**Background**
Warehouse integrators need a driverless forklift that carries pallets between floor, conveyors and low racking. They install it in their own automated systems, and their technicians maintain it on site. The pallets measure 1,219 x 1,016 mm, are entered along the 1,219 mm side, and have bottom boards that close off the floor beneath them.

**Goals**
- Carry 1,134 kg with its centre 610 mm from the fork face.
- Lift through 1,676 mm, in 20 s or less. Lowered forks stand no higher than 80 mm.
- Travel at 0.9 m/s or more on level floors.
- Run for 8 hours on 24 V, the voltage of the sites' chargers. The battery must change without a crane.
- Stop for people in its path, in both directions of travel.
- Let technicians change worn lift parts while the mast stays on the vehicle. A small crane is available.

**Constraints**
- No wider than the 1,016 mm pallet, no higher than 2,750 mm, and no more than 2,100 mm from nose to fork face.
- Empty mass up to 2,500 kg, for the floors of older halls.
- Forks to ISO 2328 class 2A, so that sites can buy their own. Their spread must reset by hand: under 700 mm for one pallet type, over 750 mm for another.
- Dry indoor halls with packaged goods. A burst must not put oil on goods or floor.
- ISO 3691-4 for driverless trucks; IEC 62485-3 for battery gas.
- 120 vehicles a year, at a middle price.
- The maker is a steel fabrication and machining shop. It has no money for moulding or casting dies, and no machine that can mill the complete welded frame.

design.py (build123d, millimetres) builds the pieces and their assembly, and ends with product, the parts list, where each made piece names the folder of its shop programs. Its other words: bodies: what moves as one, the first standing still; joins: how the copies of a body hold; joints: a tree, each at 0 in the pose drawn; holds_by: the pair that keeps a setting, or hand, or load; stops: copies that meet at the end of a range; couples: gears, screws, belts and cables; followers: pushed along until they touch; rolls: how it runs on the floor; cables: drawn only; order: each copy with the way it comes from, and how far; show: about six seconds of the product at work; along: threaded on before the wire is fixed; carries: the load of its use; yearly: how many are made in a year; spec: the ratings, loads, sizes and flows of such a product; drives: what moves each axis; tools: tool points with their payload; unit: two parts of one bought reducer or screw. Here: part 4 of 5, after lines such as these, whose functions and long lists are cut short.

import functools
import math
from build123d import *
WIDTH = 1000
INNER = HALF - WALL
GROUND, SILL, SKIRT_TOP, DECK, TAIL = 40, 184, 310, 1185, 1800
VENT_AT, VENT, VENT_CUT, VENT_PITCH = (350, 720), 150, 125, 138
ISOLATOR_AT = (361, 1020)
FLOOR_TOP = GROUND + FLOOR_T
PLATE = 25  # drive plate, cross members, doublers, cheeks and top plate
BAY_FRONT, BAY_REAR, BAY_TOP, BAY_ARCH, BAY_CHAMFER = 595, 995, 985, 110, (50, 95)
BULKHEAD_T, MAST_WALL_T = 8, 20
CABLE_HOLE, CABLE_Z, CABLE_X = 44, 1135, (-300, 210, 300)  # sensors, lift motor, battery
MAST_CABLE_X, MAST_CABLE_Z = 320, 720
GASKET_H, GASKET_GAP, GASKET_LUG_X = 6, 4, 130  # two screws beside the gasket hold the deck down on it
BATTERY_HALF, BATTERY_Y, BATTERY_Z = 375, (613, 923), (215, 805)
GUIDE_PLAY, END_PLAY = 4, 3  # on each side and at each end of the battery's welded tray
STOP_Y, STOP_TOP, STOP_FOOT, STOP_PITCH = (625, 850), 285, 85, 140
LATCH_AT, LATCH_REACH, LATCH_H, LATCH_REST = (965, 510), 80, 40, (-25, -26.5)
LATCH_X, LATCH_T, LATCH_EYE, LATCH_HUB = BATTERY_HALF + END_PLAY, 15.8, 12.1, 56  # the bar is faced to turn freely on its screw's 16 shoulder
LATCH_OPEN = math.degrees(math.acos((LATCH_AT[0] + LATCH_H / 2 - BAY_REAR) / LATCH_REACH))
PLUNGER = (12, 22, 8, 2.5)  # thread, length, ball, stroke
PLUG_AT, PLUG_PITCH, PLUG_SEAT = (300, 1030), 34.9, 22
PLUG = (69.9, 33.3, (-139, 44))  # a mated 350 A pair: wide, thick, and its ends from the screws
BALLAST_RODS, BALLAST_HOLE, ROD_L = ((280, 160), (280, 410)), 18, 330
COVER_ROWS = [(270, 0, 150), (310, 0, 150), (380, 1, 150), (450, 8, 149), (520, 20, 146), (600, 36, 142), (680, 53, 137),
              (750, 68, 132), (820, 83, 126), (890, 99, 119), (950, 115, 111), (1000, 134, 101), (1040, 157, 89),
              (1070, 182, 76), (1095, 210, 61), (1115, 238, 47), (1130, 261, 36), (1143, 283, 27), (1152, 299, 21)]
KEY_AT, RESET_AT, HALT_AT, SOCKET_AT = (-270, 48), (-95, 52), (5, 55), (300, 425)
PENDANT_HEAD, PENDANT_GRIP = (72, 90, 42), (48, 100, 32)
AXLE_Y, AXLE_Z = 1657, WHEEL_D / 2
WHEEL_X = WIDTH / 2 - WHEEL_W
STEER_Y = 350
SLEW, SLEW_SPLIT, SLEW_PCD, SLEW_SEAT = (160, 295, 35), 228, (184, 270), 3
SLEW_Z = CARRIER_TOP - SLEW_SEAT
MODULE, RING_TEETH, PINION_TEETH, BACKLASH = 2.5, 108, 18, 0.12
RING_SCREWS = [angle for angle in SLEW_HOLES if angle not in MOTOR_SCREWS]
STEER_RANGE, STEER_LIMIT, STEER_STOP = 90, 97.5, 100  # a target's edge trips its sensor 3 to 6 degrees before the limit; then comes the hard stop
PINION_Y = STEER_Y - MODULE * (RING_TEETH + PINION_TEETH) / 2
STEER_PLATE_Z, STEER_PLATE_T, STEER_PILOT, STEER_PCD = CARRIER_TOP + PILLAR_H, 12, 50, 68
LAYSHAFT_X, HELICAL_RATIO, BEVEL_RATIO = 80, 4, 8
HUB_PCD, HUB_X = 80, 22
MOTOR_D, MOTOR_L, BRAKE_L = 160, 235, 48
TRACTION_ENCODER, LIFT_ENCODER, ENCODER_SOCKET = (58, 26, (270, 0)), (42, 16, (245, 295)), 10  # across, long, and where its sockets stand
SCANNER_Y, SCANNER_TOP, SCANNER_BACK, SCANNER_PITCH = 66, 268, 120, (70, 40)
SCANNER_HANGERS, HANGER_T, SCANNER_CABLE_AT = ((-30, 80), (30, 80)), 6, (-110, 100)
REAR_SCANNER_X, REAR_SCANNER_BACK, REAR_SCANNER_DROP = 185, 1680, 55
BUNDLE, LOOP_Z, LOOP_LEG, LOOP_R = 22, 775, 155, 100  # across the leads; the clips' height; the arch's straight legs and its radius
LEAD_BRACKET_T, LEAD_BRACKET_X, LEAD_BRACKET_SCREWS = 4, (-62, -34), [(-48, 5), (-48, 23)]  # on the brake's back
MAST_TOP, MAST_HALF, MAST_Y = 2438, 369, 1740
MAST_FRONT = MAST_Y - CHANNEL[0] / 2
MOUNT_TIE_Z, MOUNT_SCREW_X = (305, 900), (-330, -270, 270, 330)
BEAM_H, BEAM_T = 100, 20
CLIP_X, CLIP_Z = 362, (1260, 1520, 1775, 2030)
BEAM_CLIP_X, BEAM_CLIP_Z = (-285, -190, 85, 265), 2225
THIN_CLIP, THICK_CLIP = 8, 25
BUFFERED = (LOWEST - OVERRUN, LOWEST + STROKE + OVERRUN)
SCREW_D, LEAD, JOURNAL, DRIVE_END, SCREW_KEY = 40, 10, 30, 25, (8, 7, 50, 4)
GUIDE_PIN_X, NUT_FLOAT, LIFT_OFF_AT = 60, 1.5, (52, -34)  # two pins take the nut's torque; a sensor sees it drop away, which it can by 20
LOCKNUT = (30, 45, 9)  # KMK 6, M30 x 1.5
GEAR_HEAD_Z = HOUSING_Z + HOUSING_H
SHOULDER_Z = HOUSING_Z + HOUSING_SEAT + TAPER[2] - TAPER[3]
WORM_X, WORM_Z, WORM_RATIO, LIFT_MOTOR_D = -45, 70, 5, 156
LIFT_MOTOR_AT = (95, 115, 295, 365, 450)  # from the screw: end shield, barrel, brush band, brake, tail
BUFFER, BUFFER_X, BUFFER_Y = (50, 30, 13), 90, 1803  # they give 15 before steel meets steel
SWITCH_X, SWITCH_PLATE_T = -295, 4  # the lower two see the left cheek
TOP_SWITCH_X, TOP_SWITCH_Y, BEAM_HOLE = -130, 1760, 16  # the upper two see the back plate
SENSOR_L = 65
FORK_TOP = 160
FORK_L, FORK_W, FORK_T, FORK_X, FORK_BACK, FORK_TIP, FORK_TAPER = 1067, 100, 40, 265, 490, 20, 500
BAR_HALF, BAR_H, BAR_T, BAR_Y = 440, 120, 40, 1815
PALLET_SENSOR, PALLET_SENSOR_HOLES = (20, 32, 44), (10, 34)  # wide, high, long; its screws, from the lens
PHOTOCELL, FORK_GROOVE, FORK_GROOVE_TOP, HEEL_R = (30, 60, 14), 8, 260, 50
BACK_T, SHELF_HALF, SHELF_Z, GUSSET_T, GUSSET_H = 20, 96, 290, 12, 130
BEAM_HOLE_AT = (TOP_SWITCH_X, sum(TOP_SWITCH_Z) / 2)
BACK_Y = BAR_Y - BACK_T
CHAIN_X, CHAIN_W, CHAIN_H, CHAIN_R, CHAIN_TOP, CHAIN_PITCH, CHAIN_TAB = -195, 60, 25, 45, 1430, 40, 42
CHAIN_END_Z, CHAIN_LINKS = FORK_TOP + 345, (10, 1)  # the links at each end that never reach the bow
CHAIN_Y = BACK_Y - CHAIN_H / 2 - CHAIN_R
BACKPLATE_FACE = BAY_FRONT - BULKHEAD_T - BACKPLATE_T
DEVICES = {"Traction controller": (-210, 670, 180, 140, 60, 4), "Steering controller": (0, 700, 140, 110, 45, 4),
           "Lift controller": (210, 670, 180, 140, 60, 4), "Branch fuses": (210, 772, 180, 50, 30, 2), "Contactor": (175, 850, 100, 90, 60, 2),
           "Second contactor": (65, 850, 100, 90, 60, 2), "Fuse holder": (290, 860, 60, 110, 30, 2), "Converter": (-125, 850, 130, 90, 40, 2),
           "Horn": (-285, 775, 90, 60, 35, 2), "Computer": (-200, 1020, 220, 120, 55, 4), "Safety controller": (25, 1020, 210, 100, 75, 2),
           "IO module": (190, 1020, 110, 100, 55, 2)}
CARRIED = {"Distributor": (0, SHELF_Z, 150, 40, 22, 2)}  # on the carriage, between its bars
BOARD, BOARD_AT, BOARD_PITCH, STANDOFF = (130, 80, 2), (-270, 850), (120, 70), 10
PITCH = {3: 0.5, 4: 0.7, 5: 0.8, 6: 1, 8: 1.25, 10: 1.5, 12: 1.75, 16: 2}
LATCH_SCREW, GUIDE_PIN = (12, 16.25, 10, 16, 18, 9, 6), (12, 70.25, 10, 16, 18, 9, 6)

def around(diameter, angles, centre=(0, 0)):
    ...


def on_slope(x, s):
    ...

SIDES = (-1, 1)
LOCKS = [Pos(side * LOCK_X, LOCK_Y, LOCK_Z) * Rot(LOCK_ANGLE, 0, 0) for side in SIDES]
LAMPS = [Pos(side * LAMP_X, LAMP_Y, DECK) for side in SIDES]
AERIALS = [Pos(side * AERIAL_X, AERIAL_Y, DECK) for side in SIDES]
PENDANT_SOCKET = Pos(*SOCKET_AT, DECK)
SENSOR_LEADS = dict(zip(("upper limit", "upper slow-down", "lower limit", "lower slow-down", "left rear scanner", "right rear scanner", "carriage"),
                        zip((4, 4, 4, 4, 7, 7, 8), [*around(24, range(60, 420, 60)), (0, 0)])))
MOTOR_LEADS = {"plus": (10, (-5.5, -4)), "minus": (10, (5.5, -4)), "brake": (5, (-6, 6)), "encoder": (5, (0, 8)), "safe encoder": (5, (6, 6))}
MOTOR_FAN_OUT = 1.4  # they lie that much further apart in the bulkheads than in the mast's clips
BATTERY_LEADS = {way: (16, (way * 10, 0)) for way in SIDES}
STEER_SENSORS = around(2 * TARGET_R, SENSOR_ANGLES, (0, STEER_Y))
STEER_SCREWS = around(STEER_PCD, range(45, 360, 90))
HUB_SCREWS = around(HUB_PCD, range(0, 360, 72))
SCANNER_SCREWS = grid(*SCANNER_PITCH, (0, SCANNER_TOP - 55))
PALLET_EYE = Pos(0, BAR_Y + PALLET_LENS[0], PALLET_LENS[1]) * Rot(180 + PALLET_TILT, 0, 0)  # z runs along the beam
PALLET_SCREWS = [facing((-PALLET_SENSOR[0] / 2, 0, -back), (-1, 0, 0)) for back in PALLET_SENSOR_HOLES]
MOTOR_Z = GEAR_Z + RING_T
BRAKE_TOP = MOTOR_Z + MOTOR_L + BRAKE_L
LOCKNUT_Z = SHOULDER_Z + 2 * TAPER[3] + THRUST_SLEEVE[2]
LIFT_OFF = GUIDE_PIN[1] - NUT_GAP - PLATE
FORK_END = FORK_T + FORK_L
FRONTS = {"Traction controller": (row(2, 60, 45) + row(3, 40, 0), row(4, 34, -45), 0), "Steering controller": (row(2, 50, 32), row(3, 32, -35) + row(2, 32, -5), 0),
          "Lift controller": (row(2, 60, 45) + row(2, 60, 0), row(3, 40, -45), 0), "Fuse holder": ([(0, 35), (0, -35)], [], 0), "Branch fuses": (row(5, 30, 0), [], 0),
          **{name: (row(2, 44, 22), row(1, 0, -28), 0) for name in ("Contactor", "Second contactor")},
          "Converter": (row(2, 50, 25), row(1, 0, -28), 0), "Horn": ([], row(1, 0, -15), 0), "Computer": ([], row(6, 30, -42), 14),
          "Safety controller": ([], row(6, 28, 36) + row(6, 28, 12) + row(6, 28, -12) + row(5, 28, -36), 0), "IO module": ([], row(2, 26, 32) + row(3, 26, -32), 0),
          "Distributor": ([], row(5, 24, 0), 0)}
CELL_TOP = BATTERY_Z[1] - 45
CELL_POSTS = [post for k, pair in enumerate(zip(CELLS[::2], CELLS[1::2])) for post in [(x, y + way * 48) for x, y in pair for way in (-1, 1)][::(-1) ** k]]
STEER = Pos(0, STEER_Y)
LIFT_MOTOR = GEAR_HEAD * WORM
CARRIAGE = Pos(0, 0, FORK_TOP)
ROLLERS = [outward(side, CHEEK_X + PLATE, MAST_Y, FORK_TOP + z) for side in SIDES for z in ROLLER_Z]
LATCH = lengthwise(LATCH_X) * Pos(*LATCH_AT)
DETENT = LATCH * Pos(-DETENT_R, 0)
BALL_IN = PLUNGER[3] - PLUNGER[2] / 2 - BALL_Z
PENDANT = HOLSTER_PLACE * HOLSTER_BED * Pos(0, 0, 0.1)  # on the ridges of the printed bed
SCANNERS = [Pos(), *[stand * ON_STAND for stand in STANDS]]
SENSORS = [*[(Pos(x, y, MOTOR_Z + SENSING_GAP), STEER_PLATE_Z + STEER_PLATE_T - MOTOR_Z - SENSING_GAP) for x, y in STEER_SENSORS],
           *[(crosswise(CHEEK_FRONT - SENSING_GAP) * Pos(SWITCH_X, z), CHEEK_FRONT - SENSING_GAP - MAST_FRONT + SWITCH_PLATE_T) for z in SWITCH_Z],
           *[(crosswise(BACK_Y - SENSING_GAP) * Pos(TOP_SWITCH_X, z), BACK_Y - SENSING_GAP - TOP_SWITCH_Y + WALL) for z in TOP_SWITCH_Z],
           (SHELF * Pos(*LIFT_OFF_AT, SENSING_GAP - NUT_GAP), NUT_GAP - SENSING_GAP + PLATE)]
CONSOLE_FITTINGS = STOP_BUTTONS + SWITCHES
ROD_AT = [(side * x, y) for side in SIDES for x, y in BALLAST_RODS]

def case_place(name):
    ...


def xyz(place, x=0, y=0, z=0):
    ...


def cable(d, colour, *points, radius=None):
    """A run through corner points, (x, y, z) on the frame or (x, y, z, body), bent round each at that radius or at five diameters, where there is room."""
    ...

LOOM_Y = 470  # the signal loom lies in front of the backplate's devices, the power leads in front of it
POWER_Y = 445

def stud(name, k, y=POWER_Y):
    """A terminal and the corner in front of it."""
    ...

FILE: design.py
def socket(name, k, y=LOOM_Y):
    x, z = (a + b for a, b in zip(DEVICES[name], FRONTS[name][1][k]))
    return [(x, BACKPLATE_FACE - DEVICES[name][4] - 8, z), (x, y, z)]


# the safety controller's coded sockets, row by row
SAFE = ["left stop", "key", "reset", "halt", "right stop", "pendant",
        "carriage", "lower limit", "upper limit", "left rear scanner", "right rear scanner", "CAN",
        "front scanner", "supply", "Second contactor", "Contactor", "lift encoder", "lift brake",
        "left limit", "traction encoder", "traction brake", "steering encoder", "right limit"]


def safe(name, y=LOOM_Y - 10):
    return socket("Safety controller", SAFE.index(name), y)


def port(k):
    """A socket of the carriage's distributor, from the left, and the corner behind it."""
    place, depth = case_place("Distributor") * Pos(*FRONTS["Distributor"][1][-1 - k]), CARRIED["Distributor"][4]
    return [xyz(place, z=depth + 8), xyz(place, z=depth + 42)]


# the board's terminals, from its middle
TERMINALS = {"supply": (-42, 30), "computer": (-24, 30), "safety": (-8, 30), "io": (8, 30), "command": (34, 30),
             "fan": (-39, -30), "horn": (-13, -30), "left lamp": (13, -30), "right lamp": (39, -30)}


def terminal(name):
    x, z = (a + b for a, b in zip(BOARD_AT, TERMINALS[name]))
    return [(x, BACKPLATE_FACE - STANDOFF - BOARD[2] - 11, z), (x, LOOM_Y, z)]


def link(d, colour, start, end):
    return cable(d, colour, *start, *end[::-1])


def from_console(place, depth, end, d=5):
    return link(d, "grey", [xyz(place, z=-depth), xyz(place, z=-depth - 50)], end)


def to_traction_motor(d, colour, start, angle, end):
    """Up through the frame's clip, over the free arch and down through the steering head's clip."""
    (x, y), = around(BUNDLE - d, [angle], (0, STEER_Y))
    fixed, low, high, top = -2 * LOOP_R - x, LOOP_Z - 6, LOOP_Z + 6, LOOP_Z + LOOP_LEG + LOOP_R + x
    turning = [(*p, "steering head") for p in ((x, y, high), (x, y, low), (x, y, end[0][2]), *end)]
    return cable(d, colour, *start, (fixed, y, start[-1][2]), (fixed, y, low), (fixed, y, high), (fixed, y, top), (x, y, top), *turning, radius=LOOP_R + x)


def encoder_socket(place, encoder, k):
    """x points out of it."""
    across, length, angles = encoder
    return place * Pos(0, 0, length / 2) * Rot(0, 0, angles[k]) * Pos(across / 2 + ENCODER_SOCKET)


def to_traction_encoder(start, clip_angle, k):
    at = encoder_socket(STEER * Pos(0, 0, BRAKE_TOP), TRACTION_ENCODER, k)
    return to_traction_motor(5, "grey", start, clip_angle, [xyz(at, 25, 0, 45), xyz(at, 25), xyz(at)])


def to_lift_motor(lead, colour, start, leave_x, *end):
    """Over the battery, through the mast wall, up the right upright and along the top beam to leave_x."""
    d, (across, out) = MOTOR_LEADS[lead]
    x, y = CLIP_X - THICK_CLIP / 2 - 8 + across, MAST_FRONT - THICK_CLIP / 2 - 1.5 - out
    z, hole = BEAM_CLIP_Z - THICK_CLIP / 2 - 8 + across, (CABLE_X[1] + MOTOR_FAN_OUT * across, CABLE_Z + MOTOR_FAN_OUT * out)
    return cable(d, colour, *start, (hole[0], start[-1][1], hole[1]), (hole[0], 1200, hole[1]), (MAST_CABLE_X + across, 1400, MAST_CABLE_Z - out),
                 (MAST_CABLE_X + across, y, MAST_CABLE_Z - out), (x, y, 1000), (x, y, CLIP_Z[-1] + 30), (x, y - BEAM_T, z - 70), (x, y - BEAM_T, z), (leave_x, y - BEAM_T, z), *end)


def to_lift_encoder(lead, start, k):
    at = encoder_socket(LIFT_MOTOR * Pos(0, 0, LIFT_MOTOR_AT[4]), LIFT_ENCODER, k)
    return to_lift_motor(lead, "black", start, 45 + 10 * k, (WORM_X + 25 + 20 * k, MAST_Y - LIFT_MOTOR_AT[4] + 40, 2245), (*xyz(at, 25)[:2], 2290), xyz(at, 25), xyz(at))


def to_mast_left(lead, colour, start, *end):
    """Over the battery and out through the mast wall, on the left."""
    d, (x, z) = SENSOR_LEADS[lead]
    return cable(d, colour, *start, (*start[-1][:2], CABLE_Z - 30), (CABLE_X[0] + x, LOOM_Y, CABLE_Z + z), (CABLE_X[0] + x, 1200, CABLE_Z + z),
                 (x - MAST_CABLE_X, 1400, MAST_CABLE_Z + z), (x - MAST_CABLE_X, 1615, MAST_CABLE_Z + z), *end)


def to_rear_scanner(lead, k, *way):
    return to_mast_left(lead, "yellow", safe(lead), *way, *[xyz(SCANNERS[k], x, y, 225) for x, y in ((80, SCANNER_BACK + 65), (80, SCANNER_CABLE_AT[1]), (51, SCANNER_CABLE_AT[1]))])


def chain_bow(x):
    bend, corner = CHAIN_TOP - CHAIN_H / 2, CHAIN_R * (2 - math.sqrt(2))
    return [(x, CHAIN_Y - CHAIN_R, bend - corner), (x, CHAIN_Y - CHAIN_R + corner, bend), (x, CHAIN_Y + CHAIN_R - corner, bend), (x, CHAIN_Y + CHAIN_R, bend - corner)]


def chain_band(side):
    """The links that roll through the bow as the carriage rises are drawn as two bands"""
    x, (fixed, moving) = CHAIN_X + side * (CHAIN_W - CHAIN_H) / 2, (count * CHAIN_PITCH + 12 for count in CHAIN_LINKS)
    return cable(CHAIN_H, "black", (x, CHAIN_Y - CHAIN_R, MOUNT_TIE_Z[1] + fixed), *chain_bow(x), (x, CHAIN_Y + CHAIN_R, CHAIN_END_Z + moving, "carriage"))


def on_carriage(*points):
    return [(*p, "carriage") for p in points]


def to_fork(side):
    """From its plug through a slack loop between the bars, which reaches every notch, into the fork's groove."""
    middle, bay, back, level = side * FORK_X, BAR_Y + BAR_T / 2, BAR_Y + BAR_T + FORK_GROOVE / 2 + 1, FORK_TOP + FORK_GROOVE_TOP
    groove, corner, cell = FORK_TOP - FORK_T + FORK_GROOVE / 2 + 1, (HEEL_R - FORK_GROOVE / 2 - 1) * (2 - math.sqrt(2)), BAR_Y + BAR_T + FORK_END - PHOTOCELL[1]
    loop = [(side * 70, port(2)[1][1], level - 10), (side * 110, bay, level - 85), (side * 170, bay, level - 85), (side * 200, bay, level + 40), (middle, bay, level + 40), (middle, bay, level - 5)]
    return cable(5, "black", *on_carriage(*port(2 + side), *loop, (middle, back, level - 50), (middle, back, groove + corner), (middle, back + corner, groove),
                                          (middle, BAR_Y + BAR_T + FORK_END - FORK_TAPER, groove), (middle, cell - 60, FORK_TOP - 11), (middle, cell + 2, FORK_TOP - 11)))


def to_upper_sensor(lead, start, k):
    """Up the left upright, along the top beam and through it."""
    off, (hole_x, hole_z), end = 4 * k - 2, BEAM_HOLE_AT, xyz(SENSORS[4 + k][0], z=SENSOR_L)
    x, y, z = THIN_CLIP / 2 + 8 - CLIP_X + off, MAST_FRONT - THIN_CLIP / 2 - 1.5, BEAM_CLIP_Z - THIN_CLIP / 2 - 8 - off
    return to_mast_left(lead, "black", start, (x, y, 800), (x, y, CLIP_Z[-1] + 30), (x, y - BEAM_T, z - 70), (x, y - BEAM_T, z), (hole_x - 45, y - BEAM_T, z),
                        (hole_x - 30, y - BEAM_T - 30, hole_z - off), (hole_x, y - BEAM_T - 30, hole_z - off), (hole_x, MAST_FRONT + 15, hole_z - off), (hole_x, end[1] - 15, end[2]), end)


def to_lower_sensor(lead, start, k):
    end = xyz(SENSORS[2 + k][0], z=SENSOR_L)
    x, y = SWITCH_X - 30 + 15 * k, end[1] - 22
    return to_mast_left(lead, "black", start, (x, y + 10, 500), (x, y + 5, 220), (SWITCH_X - 12 * (1 - k), y, end[2] + 35), (SWITCH_X, y, end[2]), end)


def on_cover(x, z, off):
    """A point that far in front of the nose cover."""
    below, above = next(pair for pair in zip(COVER_ROWS, COVER_ROWS[1:]) if pair[1][0] >= z)
    return x, below[1] + (above[1] - below[1]) * (z - below[0]) / (above[0] - below[0]) - off, z


def cables():
    plug_x, plug_y, cell_top, pole = PLUG_AT[0], BAY_REAR - PLUG[1] / 2, CELL_TOP + 26, PLUG[0] / 4
    plus, minus = CELL_POSTS[-1], CELL_POSTS[0]
    isolator = [[(INNER - 62, ISOLATOR_AT[0] + way * 18, ISOLATOR_AT[1]), (240, ISOLATOR_AT[0] + way * 18, ISOLATOR_AT[1])] for way in (1, -1)]
    to_plug = lambda way: [(plug_x + way * pole, plug_y, 830), (plug_x + way * pole, plug_y, PLUG_AT[1] + PLUG[2][0])]
    from_plug = lambda way: [(plug_x + way * pole, plug_y, PLUG_AT[1] + PLUG[2][1]), (plug_x + way * pole, plug_y, CABLE_Z), *[(CABLE_X[2] + BATTERY_LEADS[way][1][0], y, CABLE_Z) for y in (700, 500)]]
    box_top, brake_z = MOTOR_Z + 228, MOTOR_Z + MOTOR_L
    posts_y, motor_z, tail_y = MAST_Y - sum(LIFT_MOTOR_AT[2:4]) / 2, GEAR_HEAD_Z + WORM_Z, MAST_Y - LIFT_MOTOR_AT[4]
    posts = [[x, (x - 30, posts_y + 90, BEAM_CLIP_Z - 20), (WORM_X + way * 22, posts_y, BEAM_CLIP_Z - 20), (WORM_X + way * 22, posts_y, motor_z - LIFT_MOTOR_D / 2 - 18)] for way, x in ((-1, 5), (1, 25))]
    sensor = lambda k: [xyz(SENSORS[k][0], z=SENSOR_L), xyz(SENSORS[k][0], z=SENSOR_L + 25)]
    tail = -PENDANT_HEAD[1] / 2 - PENDANT_GRIP[1] - 18
    steering_top = STEER_PLATE_Z + STEER_PLATE_T
    window = FORK_TOP + SHELF_Z  # the height at which leads pass the back plate's windows
    pallet = CARRIAGE * PALLET_EYE * Pos(0, 0, -PALLET_SENSOR[2] - 10)
    under_loop = lambda name, z: [*safe(name), (-1.3 * LOOP_R, LOOM_Y - 10, z)]
    return [
        cable(16, "red", (*plus, cell_top), (*plus, 900), (plug_x + pole, 860, 830), *to_plug(1)),
        cable(16, "red", (*minus, cell_top), (*minus, 850), (plug_x - 150, minus[1], 830), *to_plug(-1)),
        link(16, "red", from_plug(1), isolator[0]),
        link(16, "red", isolator[1], stud("Fuse holder", 0)),
        link(16, "red", stud("Fuse holder", 1), stud("Contactor", 1)),
        link(16, "red", stud("Contactor", 0), stud("Second contactor", 0)),
        link(12, "red", stud("Second contactor", 1), stud("Lift controller", 0)),
        link(12, "red", stud("Second contactor", 1, POWER_Y - 25), stud("Traction controller", 1)),
        link(7, "red", stud("Second contactor", 1, LOOM_Y), stud("Branch fuses", 1, LOOM_Y)),
        link(7, "red", stud("Branch fuses", 0, LOOM_Y), stud("Steering controller", 1, LOOM_Y)),
        link(16, "black", [*from_plug(-1), (plug_x - 9, POWER_Y - 20, 1000)], stud("Lift controller", 1, POWER_Y - 20)),
        link(12, "black", stud("Lift controller", 1), [*stud("Traction controller", 0), (0, POWER_Y + 30, 790)]),
        link(7, "black", stud("Lift controller", 1, LOOM_Y), stud("Steering controller", 0, LOOM_Y)),
        link(7, "red", stud("Fuse holder", 0, LOOM_Y + 15), stud("Branch fuses", 2, LOOM_Y + 15)),
        link(5, "red", stud("Branch fuses", 3, LOOM_Y), stud("Converter", 1, LOOM_Y)),
        link(5, "black", stud("Steering controller", 0, LOOM_Y), stud("Converter", 0, LOOM_Y)),
        *[link(4, "red", stud("Branch fuses", 4, LOOM_Y + 10), socket(f"{name} controller", k, LOOM_Y + 10)) for name, k in (("Traction", 3), ("Steering", 4), ("Lift", 2))],
        *[to_traction_motor(10, "orange", stud("Traction controller", 2 + k), 120 * k - 30, [(25 * (1 - k), STEER_Y + 94, BRAKE_TOP + 45), (25 * (1 - k), STEER_Y + 94, box_top)]) for k in range(3)],
        to_traction_motor(5, "grey", under_loop("traction brake", 700), 150, [(-12, STEER_Y + 69, BRAKE_TOP + 35), (0, STEER_Y + 69, brake_z + 55), (0, STEER_Y + 69, brake_z + 40)]),
        to_traction_encoder(socket("Traction controller", 0), 270, 0), to_traction_encoder(under_loop("traction encoder", 690), 30, 1),
        link(8, "black", [(52, PINION_Y, steering_top + 228), (145, PINION_Y, steering_top + 228), (145, LOOM_Y + 10, 630)], socket("Steering controller", 2, LOOM_Y + 10)),
        link(5, "grey", [(38, PINION_Y, steering_top + 264), (135, PINION_Y, steering_top + 264), (135, LOOM_Y + 10, 650)], socket("Steering controller", 1, LOOM_Y + 10)),
        link(5, "grey", [(-38, PINION_Y, steering_top + 264), (-135, PINION_Y, steering_top + 264), (-135, LOOM_Y - 10, 800)], safe("steering encoder")),
        *[link(4, "black", [*sensor(k), (side * 155, STEER_SENSORS[k][1], 525), (side * 155, LOOM_Y + 15, 545), (side * 110, LOOM_Y + 15, 760)], safe(name)) for k, (side, name) in enumerate(zip(SIDES, ("left limit", "right limit")))],
        to_lift_motor("plus", "red", stud("Lift controller", 2), *posts[0]),
        to_lift_motor("minus", "black", stud("Lift controller", 3), *posts[1]),
        to_lift_motor("brake", "red", safe("lift brake"), 35, (WORM_X, tail_y + 40, 2260), (WORM_X, tail_y + 40, motor_z - LIFT_MOTOR_D / 2 - 8)),
        to_lift_encoder("encoder", socket("Lift controller", 0), 0), to_lift_encoder("safe encoder", safe("lift encoder"), 1),
        to_mast_left("carriage", "black", safe("carriage"), (CHAIN_X, CHAIN_Y - CHAIN_R, 800), *chain_bow(CHAIN_X),
                     *on_carriage((CHAIN_X, CHAIN_Y + CHAIN_R, CHAIN_END_Z - 10), (CHAIN_X, CHAIN_Y + CHAIN_R, window), (CHAIN_X, port(0)[1][1], window), *port(0)[::-1])),
        chain_band(-1), chain_band(1), to_fork(-1), to_fork(1),
        cable(4, "black", *on_carriage(port(2)[0], (0, BAR_Y + 56, window), (0, BAR_Y + 56, window - 26), xyz(pallet, z=-16), xyz(pallet))),
        cable(4, "black", *on_carriage(*sensor(6), (150, sensor(6)[1][1], sensor(6)[1][2]), (150, BACK_Y - 30, window), (150, port(4)[1][1], window), *port(4)[::-1])),
        to_lower_sensor("lower limit", safe("lower limit"), 0), to_lower_sensor("lower slow-down", socket("IO module", 0), 1),
        to_upper_sensor("upper limit", safe("upper limit"), 0), to_upper_sensor("upper slow-down", socket("IO module", 1), 1),
        link(7, "yellow", [(-51, SCANNER_CABLE_AT[1], 225), (*SCANNER_CABLE_AT, 225), (*SCANNER_CABLE_AT, 530), (-160, 240, 560), (-160, LOOM_Y - 15, 780)], safe("front scanner")),
        to_rear_scanner("left rear scanner", 1, (-REAR_SCANNER_X - 80, 1615, 400)),
        to_rear_scanner("right rear scanner", 2, (-240, 1600, 400), (-240, 1600, FLOOR_TOP + 4), (REAR_SCANNER_X - 80, 1600, FLOOR_TOP + 4)),
        link(6, "grey", socket("Converter", 0), terminal("supply")),
        link(6, "grey", terminal("computer"), socket("Computer", 0)),
        link(6, "grey", terminal("safety"), safe("supply")),
        *[link(5, "grey", [*terminal(name), (110, LOOM_Y, 905)], socket("IO module", k)) for name, k in (("io", 2), ("command", 3))],
        *[link(5, "grey", safe(name), socket(name, 0)) for name in ("Contactor", "Second contactor")],
        link(4, "grey", terminal("horn"), socket("Horn", 0)),
        link(4, "grey", terminal("fan"), [(-370, VENT_AT[0] + 60, VENT_AT[1] + 50), (-370, LOOM_Y, VENT_AT[1] + 50)]),
        link(5, "violet", socket("Computer", 1), socket("Traction controller", 1)),
        link(5, "violet", socket("Traction controller", 2, LOOM_Y + 10), socket("Steering controller", 3, LOOM_Y + 10)),
        link(5, "violet", socket("Steering controller", 0, LOOM_Y + 20), socket("Lift controller", 1, LOOM_Y + 20)),
        link(5, "violet", socket("Computer", 2), socket("IO module", 4)),
        link(5, "violet", socket("Computer", 3), safe("CAN")),
        *[from_console(at, 47, safe(name)) for at, name in zip(CONSOLE_FITTINGS, ("left stop", "right stop", "key", "reset", "halt"))],
        from_console(LAMPS[0], 18, terminal("left lamp"), 4), from_console(LAMPS[1], 18, [*terminal("right lamp"), (120, LOOM_Y, 895)], 4),
        *[from_console(at, 18, socket("Computer", k)) for at, k in zip(AERIALS, (4, 5))],
        from_console(PENDANT_SOCKET, 18, safe("pendant")),
        cable(8, "black", xyz(PENDANT, 0, tail, 16), xyz(PENDANT, 0, tail - 25, 16), on_cover(250, 1020, 14), on_cover(262, 900, 12), on_cover(264, 780, 16), on_cover(282, 670, 8),
              on_cover(282, 615, 8), on_cover(220, 615, 7), on_cover(220, 670, 7), on_cover(254, 780, 7), on_cover(272, 900, 7), on_cover(266, 1020, 10), on_cover(275, 1095, 22),
              (SOCKET_AT[0] - 12, 300, 1200), (SOCKET_AT[0], 365, 1228), (SOCKET_AT[0], SOCKET_AT[1] - 12, DECK + 46)),
    ]


# ================================================================ the product
def made(name, material, finish):
    return {name: {"folder": name.lower().replace(" ", "_"), "material": material, "finish": finish, **({"threads": TAPPED[name]} if name in TAPPED else {})}}


def bought(name, what, finish, material, grams, threads=(), **more):
    return {name: {"bought": what, "finish": finish, "material": material, "grams": grams, **more, **({"threads": list(threads)} if threads else {})}}


def thread(male, d, start, end, pitch=None):
    return {"male": male, "d": d, "pitch": pitch or PITCH[d], "from": list(start), "to": list(end)}


def along(male, d, z0, z1, pitch=None, at=((0, 0),)):
    return [thread(male, d, (x, y, z0), (x, y, z1), pitch) for x, y in at]


def some(name, first, last=None):
    """Copies 1 to first of that piece, or first to last."""
    return [f"{name}-{k}" for k in (range(first, last + 1) if last else range(1, first + 1))]


def put(what, way=None, travel=None, **more):
    return {"put": [what] if isinstance(what, str) else what, **({"from": list(way), "travel": travel} if way else {}), **more}


def group(name, *steps):
    return {"group": name, "steps": list(steps)}


def axis_of(place, way=1):
    return [way * v for v in Plane(place).z_dir]


def joined(how, first, *others):
    return [[first, other, how] for other in others]


def hinge(name, on_body, moves, at, axis, **more):
    return {"name": name, "type": "hinge", "on": on_body, "moves": moves, "at": list(at), "axis": list(axis), **more}

UP, DOWN, LEFT, RIGHT, FRONT, BACK = (0, 0, 1), (0, 0, -1), (-1, 0, 0), (1, 0, 0), (0, -1, 0), (0, 1, 0)
SLOPE, LOCK_WAY = axis_of(on_slope(0, 0)), axis_of(LOCKS[0])
S235, S355, BLACK, WHITE = "mild steel S235", "structural steel S355", "black paint", "white paint"
TRACTION_GEARBOX = "vertical drive gearbox 32:1, helical and bevel, oil bath, 450 N m, 1800 kg"
TRACTION_MOTOR = "AC traction motor 24 V 1.5 kW 2450 rpm with 12 N m spring-applied brake and safety encoder, two outputs"
STEERING_MOTOR = "DC motor 24 V 400 W 3000 rpm with planetary gearbox 50:1 and absolute safety encoder, two outputs"
LIFT_GEAR_MOTOR = "DC motor 24 V 2 kW 3000 rpm with worm gearbox 5:1, 16 N m spring-applied brake and absolute safety encoder, 4096 turns, two outputs"
BALL_SCREW = "ball screw and nut 40 x 10 with wipers and catch nut, thread 2160 long, 52.9 kN"
SLEWING_BEARING = "bolted crossed roller bearing 160 x 295 x 35, sealed, static 173 kN"
COMBINED_ROLLER = "combined mast roller 88.4 x 30 with side roller, screw-on pin 45, 68 kN"
LOAD_WHEEL, DRIVE_WHEEL = "polyurethane wheel 254 x 76 on cast iron, seats 90, 1600 kg", "polyurethane drive wheel 254 x 76 on cast iron, five bolts, 1600 kg"
SCANNER = "safety laser scanner 24 V 8 W, 270 degrees, 3 m protective field, with reflector data for navigation"
CABLE_ENTRY = "split cable entry 70 x 70 for a 44 hole, IP66, with a slit EPDM seal bored for its leads"
BALL_PLUNGER = "ball plunger M12 x 22, slot, steel, 30 to 55 N"
FILTER_FAN = "filter fan 150 x 150, cut-out 125, 24 V 5 W"
BATTERY = "lead-acid traction battery 24 V 420 Ah in steel case"
M22 = along(True, 22, -18, 0, 1.5)
TAPPED = {"Drive plate": along(False, 16, PLATE, 0, at=ROD_AT), "Steering plate": along(False, 12, STEER_PLATE_T, 0, 1, STEER_SENSORS),
          "Nut shelf": along(False, 12, PLATE, 0, 1, [LIFT_OFF_AT])}
# Screws are 8.8 or better. All but the covers' and the panels' have a locking patch, DIN 267-28; the tie rods and their nuts go in with thread-locker.
SCREWS = {"Panel screw": "ISO7380 M8x20", "Ballast rod": f"ROD M16x{ROD_L}", "Ballast washer": "ISO7089 M16", "Ballast nut": "ISO4032 M16", "Body screw": "ISO4762 M12x30",
          "Pad washer": "ISO7089 M8", "Deck screw": "ISO7380 M6x12", "Runner screw": "ISO4762 M8x20", "Front guide screw": "ISO7380 M8x16",
          "Rear guide screw": "ISO4762 M8x50", "Stop screw": "ISO4762 M8x16", "Latch rest": "ISO4762 M8x16", "Plug screw": "ISO4762 M6x30", "Axle screw": "ISO10642 M10x45",
          "Slewing screw": "ISO4762 M10x45", "Ring gear screw": "ISO4762 M10x70", "Wheel screw": "ISO4762 M12x35", "Motor screw": "ISO4762 M10x25",
          "Pillar screw": "ISO4762 M10x100", "Steering screw": "ISO10642 M6x25", "Earth screw": "ISO7380 M6x12", "Mast screw": "ISO4762 M16x45",
          "Switch plate screw": "ISO4762 M5x12", "Clip screw": "ISO7380 M5x10", "Housing screw": "ISO4762 M10x45", "Foot screw": "ISO4762 M6x25",
          "Head screw": "ISO4762 M12x25", "Entry screw": "ISO4762 M5x20", "Lead bracket screw": "ISO4762 M5x12", "Pallet sensor screw": "ISO4762 M4x12",
          "Foot tie screw": "ISO4762 M6x60", "Nut screw": "ISO4762 M8x25", "Fork stop": "ISO4762 M10x20", "Carriage device screw": "ISO4762 M5x16", "Stand screw": "ISO4762 M5x16",
          "End plate screw": "ISO10642 M8x25", "Carrier screw": "ISO4762 M16x45", "Pillar washer": "ISO7089 M10",
          "Gear head screw": "ISO4762 M8x25", "Chain screw": "ISO4762 M6x16", "Steering stop": "ISO4762 M10x16", "Roller screw": "ISO4762 M16x45",
          "Photocell screw": "ISO10642 M3x12", "Backplate screw": "ISO4762 M8x16", "Device screw": "ISO4762 M5x12", "Board screw": "ISO4762 M3x6",
          "Post screw": "ISO10642 M8x20", "Scanner screw": "ISO4762 M5x12", "Hanger screw": "ISO4762 M5x30", "Vent screw": "ISO4762 M4x12",
          "Console screw": "ISO7380 M6x12", "Holster screw": "ISO4762 M5x16", "Holster nut": "ISO7040 M5"}
BLACKENED = ("Vent screw", "Console screw", "Holster screw", "Axle screw", "Head screw")
PIECES = [
    *[made(name, S235, BLACK) for name in ("Floor plate", "Left chassis side", "Right chassis side", "Drive plate", "Nose wall", "Cross member", "Axle doubler", "Fender",
                                           "Panel tab", "Upper scanner panel", "Lower scanner panel", "Nose ballast", "Battery stop",
                                           "Console", "Scanner hanger", "Scanner stand", "Switch plate", "Foot tie", "Lead bracket", "Pallet bracket")],
    *[made(name, S235, WHITE) for name in ("Body floor", "Side panel", "Front bulkhead", "Rear bulkhead", "Mast wall", "Latch block", "Deck")],
    made("Console lug", S235, BLACK), made("Latch bar", S355, "blackened steel"), made("Deck lug", S235, WHITE), made("Bridge lug", S235, WHITE), made("Sensor lug", S235, BLACK),
    *[made(name, S355, BLACK) for name in ("Left upright", "Right upright", "Top plate", "Top beam", "Middle tie", "Mounting tie", "Tie arm", "Chain post",
                                           "Carriage bar", "End bar", "Back plate", "Cheek", "Nut shelf", "Gusset")],
    *[made(name, "acetal (POM)", "white plastic") for name in ("Runner", "Front guide", "Rear guide")],
    *[made(name, "steel C45", "blackened steel") for name in ("Ring gear", "Thrust housing", "Foot housing", "Thrust sleeve")],
    *[made(name, "free-cutting steel 11SMnPb30", "zinc steel") for name in ("Wheel spacer", "Pillar", "Roller cap", "Cable post")],
    made("Stub axle", "alloy steel 42CrMo4", "blackened steel"), made("Pinion", "alloy steel 42CrMo4", "blackened steel"), made("Steering plate", S235, "zinc steel"),
    *[made(name, S355, "zinc steel") for name in ("Drive carrier", "Nut plate", "End plate")],
    made("Nose cover", "ABS", "white plastic"), made("Cover hook", "ABS", "white plastic"), made("Holster", "ASA", "black plastic"),
    made("Backplate", "aluminium 5052-H32", "aluminium"), made("Interface board", "FR4", "green plastic"),
    {name: {"bought": size, **({"finish": "blackened steel"} if name in BLACKENED else {})} for name, size in SCREWS.items()},
    bought("Battery", BATTERY, "#9a9c98 paint", "steel", 45000), bought("Battery cells", BATTERY, "black plastic", "lead and PP", 305000),
    bought("Battery plug", "battery connector pair 350 A, keyed", "red plastic", "PC", 750),
    bought("Plunger body", BALL_PLUNGER, "blackened steel", "mild steel", 15, along(True, PLUNGER[0], -PLUNGER[1], 0)), bought("Plunger ball", BALL_PLUNGER, "hardened steel", "hardened steel", 2),
    bought("Sphere washer", "spherical washer DIN 6319 C 43, hardened", "blackened steel", "steel", 320), bought("Sphere seat", "conical seat DIN 6319 D 49, hardened", "blackened steel", "steel", 340),
    *[bought(name, f"shoulder screw ISO 7379 {d} x {int(length)}, M{size}", "blackened steel", "steel", grams, along(True, size, -length - tip, -length))
      for name, (d, length, size, tip, *_), grams in (("Latch screw", LATCH_SCREW, 41), ("Guide pin", GUIDE_PIN, 88))],
    bought("Roller shim", "shim ring DIN 988 45 x 55 x 1", "bright steel", "steel", 6), bought("Thrust shim", "shim ring DIN 988 56 x 72 x 0.5", "bright steel", "steel", 6),
    bought("Thrust seal", "rotary shaft seal 40 x 52 x 7, type A, NBR", "black rubber", "rubber NBR", 11),
    bought("Load wheel", LOAD_WHEEL, "dark grey paint", "cast iron", 9500), bought("Load tread", LOAD_WHEEL, "#77684a rubber", "polyurethane", 1300),
    bought("Drive wheel", DRIVE_WHEEL, "dark grey paint", "cast iron", 8500), bought("Drive tread", DRIVE_WHEEL, "#77684a rubber", "polyurethane", 1300),
    *[bought(f"Wheel bearing {ring} ring", "ball bearing 6308-2RS, 40 x 90 x 23", "ground steel", "bearing steel", grams) for ring, grams in (("inner", 230), ("outer", 410))],
    *[bought(f"Foot bearing {ring} ring", "ball bearing 6206-2RS, 30 x 62 x 16", "ground steel", "bearing steel", grams) for ring, grams in (("inner", 70), ("outer", 130))],
    bought("Screw locknut", "locknut KMK 6, M30 x 1.5, with locking insert", "blackened steel", "steel", 50, along(False, 30, 0, LOCKNUT[2], 1.5)),
    *[bought(f"{name} bush", f"snap-in rubber cable grommet for a {hole} hole, {wall} wall", "black rubber", "rubber", grams)
      for name, hole, wall, grams in (("Bulkhead", CABLE_HOLE, BULKHEAD_T, 8), ("Mast wall", CABLE_HOLE, MAST_WALL_T, 14), ("Drive plate", CABLE_HOLE, PLATE, 16), ("Beam", BEAM_HOLE, BEAM_T, 5))],
    bought("Entry frame", CABLE_ENTRY, "black plastic", "PA6", 50), *[bought(f"{name} lead seal", CABLE_ENTRY, "grey rubber", "rubber EPDM", 30) for name in ("Sensor", "Motor", "Battery")],
    bought("Deck gasket", f"self-adhesive closed-cell EPDM sponge strip {BULKHEAD_T} x {GASKET_H}, {2 * INNER} long", "black foam", "foam", 6),
    bought("Head pin", "slotted spring pin ISO 8752 8 x 40, heavy duty, 42.76 kN", "blackened steel", "spring steel", 9),
    bought("Loop clip", f"rubber-lined P-clip {BUNDLE} mm, band 12 wide, M5", "zinc steel", "steel", 12),
    bought("Slewing outer ring", SLEWING_BEARING, "ground steel", "bearing steel", 6600), bought("Slewing inner ring", SLEWING_BEARING, "ground steel", "bearing steel", 5400),
    bought("Traction gearbox", TRACTION_GEARBOX, "grey paint", "cast iron", 19000, along(False, 10, SLEW_Z, SLEW_Z - 20, at=around(SLEW_PCD[0], RING_SCREWS))),
    bought("Traction pinion", TRACTION_GEARBOX, "ground steel", "steel", 400), bought("Traction layshaft", TRACTION_GEARBOX, "ground steel", "steel", 1800),
    bought("Traction hub", TRACTION_GEARBOX, "ground steel", "steel", 4200, along(False, 12, HUB_X, 42, at=HUB_SCREWS)),
    bought("Traction motor", TRACTION_MOTOR, "aluminium", "aluminium and steel", 14000), bought("Traction rotor", TRACTION_MOTOR, "bright steel", "steel", 8500),
    bought("Traction brake", TRACTION_MOTOR, "zinc steel", "steel", 2400, along(False, 5, BRAKE_L, BRAKE_L - 12, at=LEAD_BRACKET_SCREWS)), bought("Traction encoder", TRACTION_MOTOR, "black plastic", "PA6", 120),
    bought("Steering gearbox", STEERING_MOTOR, "grey steel", "steel", 2000, along(False, 6, 0, 14, at=STEER_SCREWS)), bought("Steering shaft", STEERING_MOTOR, "ground steel", "steel", 800),
    bought("Steering motor", STEERING_MOTOR, BLACK, "steel", 2400), bought("Steering rotor", STEERING_MOTOR, "bright steel", "steel", 1500),
    bought("Pinion key", "parallel key DIN6885 A 6 x 6 x 25, steel C45", "bright steel", "steel C45", 7), bought("Screw key", "parallel key DIN6885 A 8 x 7 x 50, steel C45", "bright steel", "steel C45", 21),
    bought("Pinion circlip", "shaft circlip DIN 471 18 x 1.2, groove 17 x 1.3", "blackened steel", "spring steel", 1.1, flexible=True),
    bought("Foot circlip", "shaft circlip DIN 471 30 x 1.5, groove 28.6 x 1.6", "blackened steel", "spring steel", 3.2, flexible=True),
    bought("Bore circlip", "bore circlip DIN 472 62 x 2, groove 65 x 2.15", "blackened steel", "spring steel", 12, flexible=True),
    bought("Proximity sensor", "inductive proximity sensor M12 x 1, 24 V, 4 mm", "nickel", "brass", 30, along(True, 12, 0, SENSOR_L - 8, 1)),
    bought("Sensor nut", "hex lock nut M12 x 1, 17 across flats", "nickel", "brass", 4, along(False, 12, 0, 4, 1)),
    bought("Thin clip", "P-clip 8 mm, band 12 wide, M5", "zinc steel", "steel", 6), bought("Thick clip", "P-clip 25 mm, band 12 wide, M5", "grey steel", "steel", 11),
    bought("Buffer", "rubber buffer 50 x 30 with one stud M10 x 13", "black rubber", "rubber", 110, along(True, 10, -BUFFER[2], 0)),
    bought("Taper cup", "taper roller bearing 31306, 30 x 72 x 20.75", "ground steel", "bearing steel", 140), bought("Taper cone", "taper roller bearing 31306, 30 x 72 x 20.75", "ground steel", "bearing steel", 250),
    bought("Ball screw", BALL_SCREW, "bright steel", "bearing steel", 21000, along(True, 30, LOCKNUT_Z - 1, LOCKNUT_Z + 12, 1.5)),
    bought("Ball nut", BALL_SCREW, "grey steel", "bearing steel", 1470), bought("Catch nut", BALL_SCREW, "bronze", "bronze", 530),
    bought("Gear head", LIFT_GEAR_MOTOR, "#c4c2bc paint", "aluminium", 4800), bought("Worm wheel", LIFT_GEAR_MOTOR, "bronze", "bronze and steel", 1200),
    bought("Lift rotor", LIFT_GEAR_MOTOR, "bright steel", "steel and copper", 9500), bought("Lift end shield", LIFT_GEAR_MOTOR, BLACK, "aluminium", 1000),
    bought("Lift motor", LIFT_GEAR_MOTOR, "chrome", "steel and ferrite", 11000), bought("Lift brush band", LIFT_GEAR_MOTOR, BLACK, "aluminium", 2000),
    bought("Lift brake", LIFT_GEAR_MOTOR, "aluminium", "steel", 4500), bought("Lift encoder", LIFT_GEAR_MOTOR, "black plastic", "PA6", 60), bought("Terminal cap", LIFT_GEAR_MOTOR, "red plastic", "PVC", 15),
    bought("Energy chain", "energy chain 25 x 60, bend radius 45, 1480 long, with fixed end bracket", "black plastic", "PA6", 830),
    bought("Chain end", "energy chain 25 x 60, moving end bracket", "black plastic", "PA6", 70),
    bought("Roller pin", COMBINED_ROLLER, "ground steel", "bearing steel", 1150, along(False, 16, 1 - PLATE, 8)), bought("Roller", COMBINED_ROLLER, "ground steel", "bearing steel", 800),
    bought("Fork", "forged fork ISO 2328 class 2A, 100 x 40 x 1067, with sensor pocket and cable groove", "dark grey paint", "alloy steel 42CrMo4", 47000),
    bought("Fork pin", "fork latch pin, class 2", "blackened steel", "steel", 100),
    bought("Photocell", "fork tip photocell 24 V 1 W", "black plastic", "PBT", 40, along(False, 3, -4, -14, at=[(way * 9, -35) for way in (-1, 1)])),
    bought("Pallet sensor", "photoelectric sensor with background suppression 24 V 1 W", "dark grey plastic", "ABS", 50, [thread(False, 4, xyz(at), xyz(at, z=-12)) for at in PALLET_SCREWS]),
    bought("Distributor", "sensor distributor 24 V, five M12 sockets", "grey plastic", "PA6", 150),
    bought("Traction controller", "AC motor controller 24 V 250 A, CAN, with key input and precharge", "black plastic", "aluminium", 1700), bought("Steering controller", "DC servo controller 24 V 50 A, CAN, with key input and precharge", "black plastic", "aluminium", 700),
    bought("Lift controller", "DC motor controller 24 V 250 A, CAN, with key input and precharge", "black plastic", "aluminium", 1700),
    bought("Contactor", "line contactor 24 V 400 A, coil 12 W, with mirror contact", "black plastic", "PBT", 950),
    bought("Fuse holder", "main fuse 300 A, slow, in holder", "grey plastic", "PBT", 200), bought("Branch fuses", "three-way holder with bolt-down fuses 50 A, 20 A and 5 A", "grey plastic", "PBT", 160),
    bought("Converter", "isolated converter 24 V to 24 V 300 W, fused", "aluminium", "aluminium", 550),
    bought("Horn", "sounder 24 V 5 W", "black plastic", "ABS", 120), bought("Computer", "fanless vehicle computer 24 V 25 W with 802.11 radio", "grey paint", "aluminium", 1800),
    bought("Safety controller", "safety controller 24 V 6 W, two channels, with motion monitor for three axes and four two-pole 2 A safe outputs", "yellow plastic", "PC", 900),
    bought("IO module", "CAN input and output module 24 V 3 W", "grey plastic", "PC", 250),
    bought("Standoff", "male-female hexagon standoff M3 x 10 + 6, 5.5 across flats, brass", "brass", "brass", 2, along(True, 3, -0.75, -6) + along(False, 3, STANDOFF, STANDOFF - 6)),
    bought("Scanner", SCANNER, "yellow paint", "aluminium", 950, [thread(False, 5, (x, SCANNER_BACK, z), (x, SCANNER_BACK - 10, z)) for x, z in SCANNER_SCREWS]),
    bought("Scanner hood", SCANNER, "black plastic", "PC", 250),
    bought("Vent grille", "louvred filter vent 150 x 150, cut-out 125", "dark grey plastic", "ABS", 150), bought("Vent mat", "louvred filter vent 150 x 150, cut-out 125", "black foam", "foam", 8),
    bought("Fan grille", FILTER_FAN, "dark grey plastic", "ABS", 150), bought("Fan mat", FILTER_FAN, "black foam", "foam", 8), bought("Fan", FILTER_FAN, "black plastic", "PBT", 250),
    bought("Isolator knob", "battery isolator 24 V 400 A, operator", "red plastic", "PA6", 70, along(True, 22, -25, 0, 1.5)),
    bought("Isolator", "battery isolator 24 V 400 A, switch block", "black plastic", "PA6", 350, along(False, 22, 0, -17, 1.5)),
    bought("Cover lock", "quarter-turn cam lock 19, with gaskets", "chrome", "zinc", 55, along(True, 19, -16, 0, 1)), bought("Lock nut", "hex lock nut M19 x 1, 24 across flats", "zinc steel", "steel", 6, along(False, 19, 0, 4, 1)),
    bought("Lock cam", "quarter-turn cam lock 19, with gaskets", "zinc steel", "steel", 30),
    bought("Legend disc", "emergency stop legend disc 62", "yellow plastic", "PC", 3), bought("Stop button", "emergency stop operator 22 mm, 40 mm head, twist release", "red plastic", "PA6", 28, M22),
    bought("Key switch", "key switch operator 22 mm", "chrome", "zinc", 70, M22), bought("Reset button", "push button operator 22 mm, black", "black plastic", "PA6", 20, M22),
    bought("Halt button", "push button operator 22 mm, red", "red plastic", "PA6", 20, M22),
    bought("Contact block", "contact block with fixing collar 22 mm, two poles, 24 V 6 A", "grey plastic", "PA6", 32, along(False, 22, 0, -17, 1.5)),
    bought("Lamp", "dome signal lamp 24 V 2 W, amber LED, 22 mm", "black plastic", "PC", 35, M22), bought("Lamp lens", "dome signal lamp 24 V 2 W, amber LED, 22 mm", "clear", "PC", 12),
    bought("Aerial", "stub aerial 2.4 GHz, 22 mm", "black plastic", "ABS", 70, M22), bought("Pendant socket", "circular socket 22 mm with keyed angle plug, 12 poles", "black plastic", "PA6", 60, M22),
    bought("Panel nut", "hex lock nut M22 x 1.5, 27 across flats", "nickel", "brass", 7, along(False, 22, 0, 3.5, 1.5)),
    bought("Pendant", "corded hold-to-run pendant 24 V, six keys", "dark grey plastic", "ABS", 400), bought("Pendant keypad", "corded hold-to-run pendant 24 V, six keys", "light grey plastic", "silicone", 20),
]
CHASSIS_SIDES, UPRIGHTS, SIDE_PANELS = ["Left chassis side-1", "Right chassis side-1"], ["Left upright-1", "Right upright-1"], some("Side panel", 2)
TRACTION_MOTOR_PARTS = ["Traction motor-1", "Traction rotor-1", "Traction brake-1", "Traction encoder-1"]
LIFT_MOTOR_PARTS = ["Gear head-1", "Worm wheel-1", "Lift rotor-1", "Lift end shield-1", "Lift motor-1", "Terminal cap-1", "Lift brush band-1", "Lift brake-1", "Lift encoder-1"]
WAYS = (LEFT, RIGHT)
INWARD = WAYS[::-1]


def load_wheel_steps(k):
    out, inner, outer = WAYS[k], 2 * k + 1, 2 * k + 2
    bearing = lambda n: [f"Wheel bearing inner ring-{n}", f"Wheel bearing outer ring-{n}"]
    return [put(f"Stub axle-{k + 1}", out, 60), put(some("Axle screw", 6 * k + 1, 6 * k + 6), out, 60),
            group(f"load wheel {k + 1}", put([f"Load wheel-{k + 1}", f"Load tread-{k + 1}"]), put(bearing(inner), INWARD[k], 40), put(f"Wheel spacer-{k + 1}", out, 70), put(bearing(outer), out, 40)),
            put(f"@load wheel {k + 1}", out, 110), put(f"End plate-{k + 1}", out, 30), put(some("End plate screw", 3 * k + 1, 3 * k + 3), out, 40)]


def roller_steps(k):
    out = WAYS[(k - 1) // 2]
    return [put(f"Roller shim-{k}", out, 20), put([f"Roller pin-{k}", f"Roller-{k}"], out, 50), put(f"Roller cap-{k}", INWARD[(k - 1) // 2], 30), put(f"Roller screw-{k}", INWARD[(k - 1) // 2], 50)]


# Supply rails
#   24 V power, 201 A with all three drives at their rating and 376 A for seconds: battery, 420 Ah -> plug, 350 A -> isolator, 400 A -> main fuse, 300 A slow
#     -> two contactors in series, 400 A, all in 70 mm2; -> traction and lift controllers, 35 mm2; -> 50 A fuse -> steering controller, 10 mm2
#   24 V key: from ahead of the main fuse -> 5 A fuse -> each controller's key input, which keeps it awake and charges its capacitors before the contactors close
#   24 V logic, 6.8 A: from ahead of the main fuse -> 20 A fuse -> converter, 12 A -> interface board, 10 A fused -> computer, safety controller, IO module
# Traction motor (80 A, 190 A peak) and its encoder: traction controller, three 25 mm2 phases and a screened lead over the arch, all in torsion cable for 180 degrees a metre
# Steering motor (16 A, 21 A peak) and its absolute encoder: steering controller
# Lift motor (105 A, 165 A peak) and its encoder: lift controller, two 25 mm2 leads and a screened lead up the right upright
# Both brakes (1.25 A each) and both contactors' coils: each on a safe output of its own, which switches both poles, is pulse-tested and clamps at 50 V
#   for a fast drop; the contactors' mirror contacts are read back in the same leads, and a welded one bars the restart
# Stop buttons (two channels each), key, reset, halt, pendant, the three scanners, steering and lift limit sensors: safety controller, which drops the contactors and closes both brakes
# The second outputs of the traction and steering encoders: safety controller, which switches the scanners' fields and holds travel forks first to 0.9 m/s with the forks 300 to 500 up
#   (a laden stop in 0.72 m), else to 0.3 m/s (0.08 m); while the pallet sensor sees a pallet, it bars travel forks first with the forks under 300
# The second output of the lift's absolute encoder (838 of its 4096 turns): safety controller, in a lead of its own up the right upright. It closes the lift brake at 120 mm/s,
#   or after 5 mm unbidden (a full load that runs down is stopped 30 mm after the trip), and by the forks' height limits the travel speed and picks the rear scanners' fields
# Lift slow-down sensors: IO module; lamps, horn and fan: the interface board's four switches, worked by the IO module; aerials: computer; CAN joins all
# The frame carries no current. Each signal cable holds all its cores, feed and return, and is drawn as one; those of the buttons end on their contact blocks
product = {
    "name": "Compact counterbalance fork AGV",
    "yearly": 120,
    "pieces": {name: entry for entries in PIECES for name, entry in entries.items()},
    "bodies": {
        "frame": ["Floor plate-1"],
        "steering head": ["Slewing inner ring-1", "Ring gear-1", *some("Ring gear screw", 8), *some("Steering stop", 2), "Traction gearbox-1", "Traction motor-1", "Traction brake-1", "Traction encoder-1", *some("Motor screw", 4),
                          "Lead bracket-1", *some("Lead bracket screw", 2), "Loop clip-2", "Clip screw-14"],
        "drive wheel": ["Traction hub-1", "Drive wheel-1", "Drive tread-1", *some("Wheel screw", 5)],
        "layshaft": ["Traction layshaft-1"],
        "traction rotor": ["Traction rotor-1", "Traction pinion-1"],
        "steering pinion": ["Steering shaft-1", "Pinion-1", "Pinion key-1", "Pinion circlip-1"],
        "steering rotor": ["Steering rotor-1"],
        **{f"{name} load wheel": [f"Load wheel-{k}", f"Load tread-{k}", *some("Wheel bearing outer ring", 2 * k - 1, 2 * k)] for k, name in ((1, "left"), (2, "right"))},
        "lift nut": ["Ball nut-1", "Catch nut-1", "Nut plate-1", *some("Nut screw", 8), *some("Guide pin", 2), "Sphere washer-1", "Sphere seat-1"],
        "carriage": ["Back plate-1", *some("Carriage bar", 2), *some("End bar", 2), *some("Cheek", 2), "Nut shelf-1", *some("Gusset", 2),
                     "Proximity sensor-7", "Sensor nut-7",
                     *some("Roller shim", 4), *some("Roller pin", 4), *some("Roller cap", 4), *some("Roller screw", 4), *some("Fork", 2), *some("Fork pin", 2), *some("Photocell", 2),
                     *some("Photocell screw", 4), "Chain end-1", *some("Chain screw", 3, 4), *some("Fork stop", 2), "Distributor-1", *some("Carriage device screw", 4),
                     "Pallet bracket-1", "Pallet sensor-1", *some("Pallet sensor screw", 2)],
        **{f"roller {k}": [f"Roller-{k}"] for k in range(1, 5)},
        "lift screw": ["Ball screw-1", *some("Taper cone", 2), "Thrust sleeve-1", "Screw locknut-1", "Screw key-1", "Worm wheel-1", "Foot bearing inner ring-1", "Foot circlip-1"],
        "lift rotor": ["Lift rotor-1"],
        "latch": ["Latch bar-1"],
        "plunger ball": ["Plunger ball-1"],
    },
    "joins": [  # welds are MAG fillets; none runs in the carriage bars' rebates
        *joined("weld", "Floor plate-1", *CHASSIS_SIDES, "Nose wall-1", *some("Cross member", 3), *some("Axle doubler", 2)),
        *joined("weld", "Drive plate-1", *CHASSIS_SIDES, "Nose wall-1"),
        *[join for k, side in enumerate(CHASSIS_SIDES) for join in joined("weld", side, "Nose wall-1", *some("Cross member", 3), f"Axle doubler-{k + 1}", f"Fender-{k + 1}",
                                                                           *some("Panel tab", 2 * k + 1, 2 * k + 2), f"Console lug-{k + 1}")],
        *joined("weld", "Body floor-1", *SIDE_PANELS, "Front bulkhead-1", "Rear bulkhead-1", "Mast wall-1"),
        *[join for k, side in enumerate(SIDE_PANELS) for join in joined("weld", side, "Front bulkhead-1", "Rear bulkhead-1", "Mast wall-1", f"Bridge lug-{k + 1}", *some("Deck lug", 2 * k + 1, 2 * k + 2))],
        *joined("weld", "Rear bulkhead-1", "Latch block-1"), *joined("weld", "Front bulkhead-1", *some("Deck lug", 5, 6)),
        *[join for k, side in enumerate(UPRIGHTS) for join in joined("weld", side, *some("Tie arm", 6)[k::2])],
        *[join for k, side in enumerate(UPRIGHTS, 1) for join in joined("press", f"Head pin-{k}", side, "Top beam-1")],
        *joined("weld", "Top plate-1", "Top beam-1", "Sensor lug-1"), *joined("weld", "Mounting tie-1", *some("Tie arm", 1, 2)),
        *joined("weld", "Mounting tie-2", *some("Tie arm", 3, 4), "Chain post-1"), *joined("weld", "Middle tie-1", *some("Tie arm", 5, 6)),
        *[join for bar in some("Carriage bar", 2) for join in joined("weld", bar, "Back plate-1", *some("End bar", 2), *some("Cheek", 2))],
        *joined("weld", "Back plate-1", *some("Cheek", 2), "Nut shelf-1", *some("Gusset", 2)), *joined("weld", "Nut shelf-1", *some("Gusset", 2)),
        *[join for k in (1, 2) for join in joined("press", f"Load wheel-{k}", *some("Wheel bearing outer ring", 2 * k - 1, 2 * k))],
        *joined("press", "Ball screw-1", "Foot bearing inner ring-1"), *joined("press", "Thrust housing-1", "Thrust seal-1"),
        *joined("glue", "Front bulkhead-1", "Deck gasket-1"), *joined("snap", "Rear bulkhead-1", *some("Bulkhead bush", 2)),
        *joined("snap", "Mast wall-1", *some("Mast wall bush", 2)), *joined("snap", "Drive plate-1", "Drive plate bush-1"), *joined("snap", "Top beam-1", "Beam bush-1"),
        *joined("glue", "Nose cover-1", *some("Cover hook", 2)),  # methacrylate
        *joined("rests", "Battery-1", *some("Runner", 4)), *joined("rests", "Pendant-1", "Holster-1"),
        ["Sphere washer-1", "Nut plate-1", "rests"], ["Sphere seat-1", "Sphere washer-1", "rests"],
        *[[f"Fork pin-{k}", f"Fork-{k}", "rests"] for k in (1, 2)],  # a spring inside each pin holds it down in its notch
    ],
    "joints": [
        hinge("steering", "frame", "steering head", (0, STEER_Y, SLEW_Z), UP, range=[-STEER_RANGE, STEER_RANGE]),
        hinge("traction", "steering head", "drive wheel", (0, STEER_Y, AXLE_Z), RIGHT),
        {"name": "lift", "type": "slide", "on": "frame", "moves": "lift nut", "at": [0, MAST_Y, FORK_TOP + SHELF_Z], "axis": UP, "range": [end - FORK_TOP for end in BUFFERED]},  # the overhung forks keep each roller on one track
        {"name": "lift-off", "type": "slide", "on": "lift nut", "moves": "carriage", "at": [0, MAST_Y, FORK_TOP + SHELF_Z], "axis": UP, "range": [0, round(LIFT_OFF, 2)], "holds_by": "load"},
        hinge("left load wheel", "frame", "left load wheel", (-WHEEL_X, AXLE_Y, AXLE_Z), RIGHT),
        hinge("right load wheel", "frame", "right load wheel", (WHEEL_X, AXLE_Y, AXLE_Z), RIGHT),
        hinge("layshaft", "steering head", "layshaft", (LAYSHAFT_X, STEER_Y, 270), UP),
        hinge("traction rotor", "steering head", "traction rotor", (0, STEER_Y, MOTOR_Z), UP),
        hinge("steering pinion", "frame", "steering pinion", (0, PINION_Y, STEER_PLATE_Z), UP),
        hinge("steering rotor", "frame", "steering rotor", (0, PINION_Y, STEER_PLATE_Z + 180), UP),
        hinge("lift screw", "frame", "lift screw", (0, MAST_Y, SHOULDER_Z), UP),
        hinge("lift rotor", "frame", "lift rotor", xyz(LIFT_MOTOR, z=200), FRONT),
        *[hinge(f"roller {k + 1}", "carriage", f"roller {k + 1}", xyz(at, z=25), RIGHT) for k, at in enumerate(ROLLERS)],
        hinge("battery latch", "frame", "latch", xyz(LATCH, z=6), LEFT, range=[0, round(LATCH_OPEN, 1)], holds_by=["Plunger ball-1", "Latch bar-1"]),
        {"name": "latch detent", "type": "slide", "on": "frame", "moves": "plunger ball", "at": xyz(DETENT), "axis": LEFT, "range": [-BALL_IN, PLUNGER[3] - BALL_IN]},
    ],
    "stops": [{"joint": "lift", "at": BUFFERED[0] - FORK_TOP, "between": ["Back plate-1", "Buffer-1"]},
              {"joint": "lift", "at": BUFFERED[1] - FORK_TOP, "between": ["Back plate-1", "Buffer-3"]},
              {"joint": "lift-off", "at": 0, "between": ["Nut shelf-1", "Sphere seat-1"]},
              {"joint": "lift-off", "at": round(LIFT_OFF, 2), "between": ["Nut shelf-1", "Guide pin-1"]},
              {"joint": "battery latch", "at": 0, "between": ["Latch bar-1", "Latch rest-1"]},
              {"joint": "battery latch", "at": round(LATCH_OPEN, 1), "between": ["Latch bar-1", "Rear bulkhead-1"]}],
    "followers": [{"joint": "latch detent", "between": ["Plunger ball-1", "Latch bar-1"], "toward": -1}],
    "couples": [
        {"follows": "steering pinion", "drive": "steering", "ratio": -RING_TEETH / PINION_TEETH, "between": ["Pinion-1", "Ring gear-1"]},
        {"follows": "steering rotor", "drive": "steering pinion", "ratio": 50, "between": ["Steering rotor-1", "Steering shaft-1"], "unit": True},
        {"follows": "layshaft", "drive": "traction", "ratio": BEVEL_RATIO, "between": ["Traction layshaft-1", "Traction hub-1"], "unit": True},
        {"follows": "traction rotor", "drive": "layshaft", "ratio": -HELICAL_RATIO, "between": ["Traction pinion-1", "Traction layshaft-1"], "unit": True},
        {"follows": "lift screw", "drive": "lift", "ratio": -360 / LEAD, "between": ["Ball screw-1", "Ball nut-1"], "unit": True},
        {"follows": "lift rotor", "drive": "lift screw", "ratio": WORM_RATIO, "between": ["Lift rotor-1", "Worm wheel-1"], "unit": True},
    ],
    "drives": [
        {"joint": "traction", "by": ["Traction motor-1", "Traction rotor-1"], "rated": 170, "peak": 400, "speed": 460, "brake": True},  # 5.8 N m x 32 x 0.93; 1.02 m/s
        {"joint": "steering", "by": ["Steering motor-1", "Steering rotor-1"], "rated": 250, "peak": 330, "speed": 60},  # peak: 1.27 N m x 300 x 0.87; rated: what the gearbox bears for good
        {"joint": "lift", "by": ["Lift motor-1", "Lift rotor-1"], "rated": 15500, "peak": 24000, "speed": 100, "brake": True},  # 6.4 N m x 5 x 0.88 on a 10 mm lead x 0.9
    ],
    "tools": [{"on": "Fork-1", "at": [0, BAR_Y + BAR_T + FORK_T + 610, FORK_TOP], "payload_kg": 1134}],
    "rolls": {"along": FRONT, "wheels": [["traction", "Drive tread-1"], ["left load wheel", "Load tread-1"], ["right load wheel", "Load tread-2"]]},
    "cables": cables(),
    "carries": [{"on": some("Fork", 2), "newtons": 11125}],
    "spec": {"size": [WIDTH, None, None], "grams": 2200000, "volts": 24, "run_hours": 8,
             "loads": [{"on": "Latch bar-1", "newtons": 3400, "way": RIGHT, "at": [LATCH_X, BATTERY_Y[1] - 10, LATCH_AT[1]]},  # the battery, in a knock of 1 g
                       {"on": "Battery stop-1", "newtons": 3400, "way": LEFT, "at": [-BATTERY_HALF - END_PLAY, sum(STOP_Y) / 2, BATTERY_Z[0] + 10]}]},
    "order": [
        put("Floor plate-1"), put(["Nose wall-1", *some("Cross member", 3)], UP, 50), put(CHASSIS_SIDES[0], LEFT, 200), put(CHASSIS_SIDES[1], RIGHT, 200),
        put(some("Axle doubler", 2), UP, 200), put(some("Panel tab", 4), BACK, 30), put("Drive plate-1", UP, 950), put("Fender-1", LEFT, 30), put("Fender-2", RIGHT, 30),
        put(some("Console lug", 2), UP, 60),
        group("body", put("Body floor-1"), put(["Front bulkhead-1", "Rear bulkhead-1", "Mast wall-1"], UP, 50), put("Latch block-1", FRONT, 50),
              put(SIDE_PANELS[0], LEFT, 50), put(SIDE_PANELS[1], RIGHT, 50), put(some("Bridge lug", 2) + some("Deck lug", 6), UP, 60)),
        put("@body", UP, 1050), put(some("Body screw", 12), UP, 50),
        put(some("Bulkhead bush", 2) + some("Mast wall bush", 2), FRONT, 40), put("Drive plate bush-1", UP, 40),
        *[step for k in (0, 1) for step in load_wheel_steps(k)],
        put("Drive carrier-1", UP, 900), put(some("Carrier screw", 4), UP, 60), put(["Slewing outer ring-1", "Slewing inner ring-1"], UP, 900), put(some("Slewing screw", 12), UP, 60),
        group("drive gearbox", put(["Traction gearbox-1", "Traction pinion-1", "Traction layshaft-1", "Traction hub-1"]), put(["Drive wheel-1", "Drive tread-1"], LEFT, 150), put(some("Wheel screw", 5), LEFT, 60)),
        put("@drive gearbox", DOWN, 350), put("Ring gear-1", UP, 900), put(some("Ring gear screw", 8) + some("Steering stop", 2), UP, 90),
        put(TRACTION_MOTOR_PARTS, UP, 900), put(some("Motor screw", 4), UP, 40), put(some("Pillar", 4), UP, 80),
        group("lead bracket", put("Lead bracket-1"), put("Loop clip-2", BACK, 30), put("Clip screw-14", BACK, 30)), put("@lead bracket", UP, 50), put(some("Lead bracket screw", 2), UP, 30),
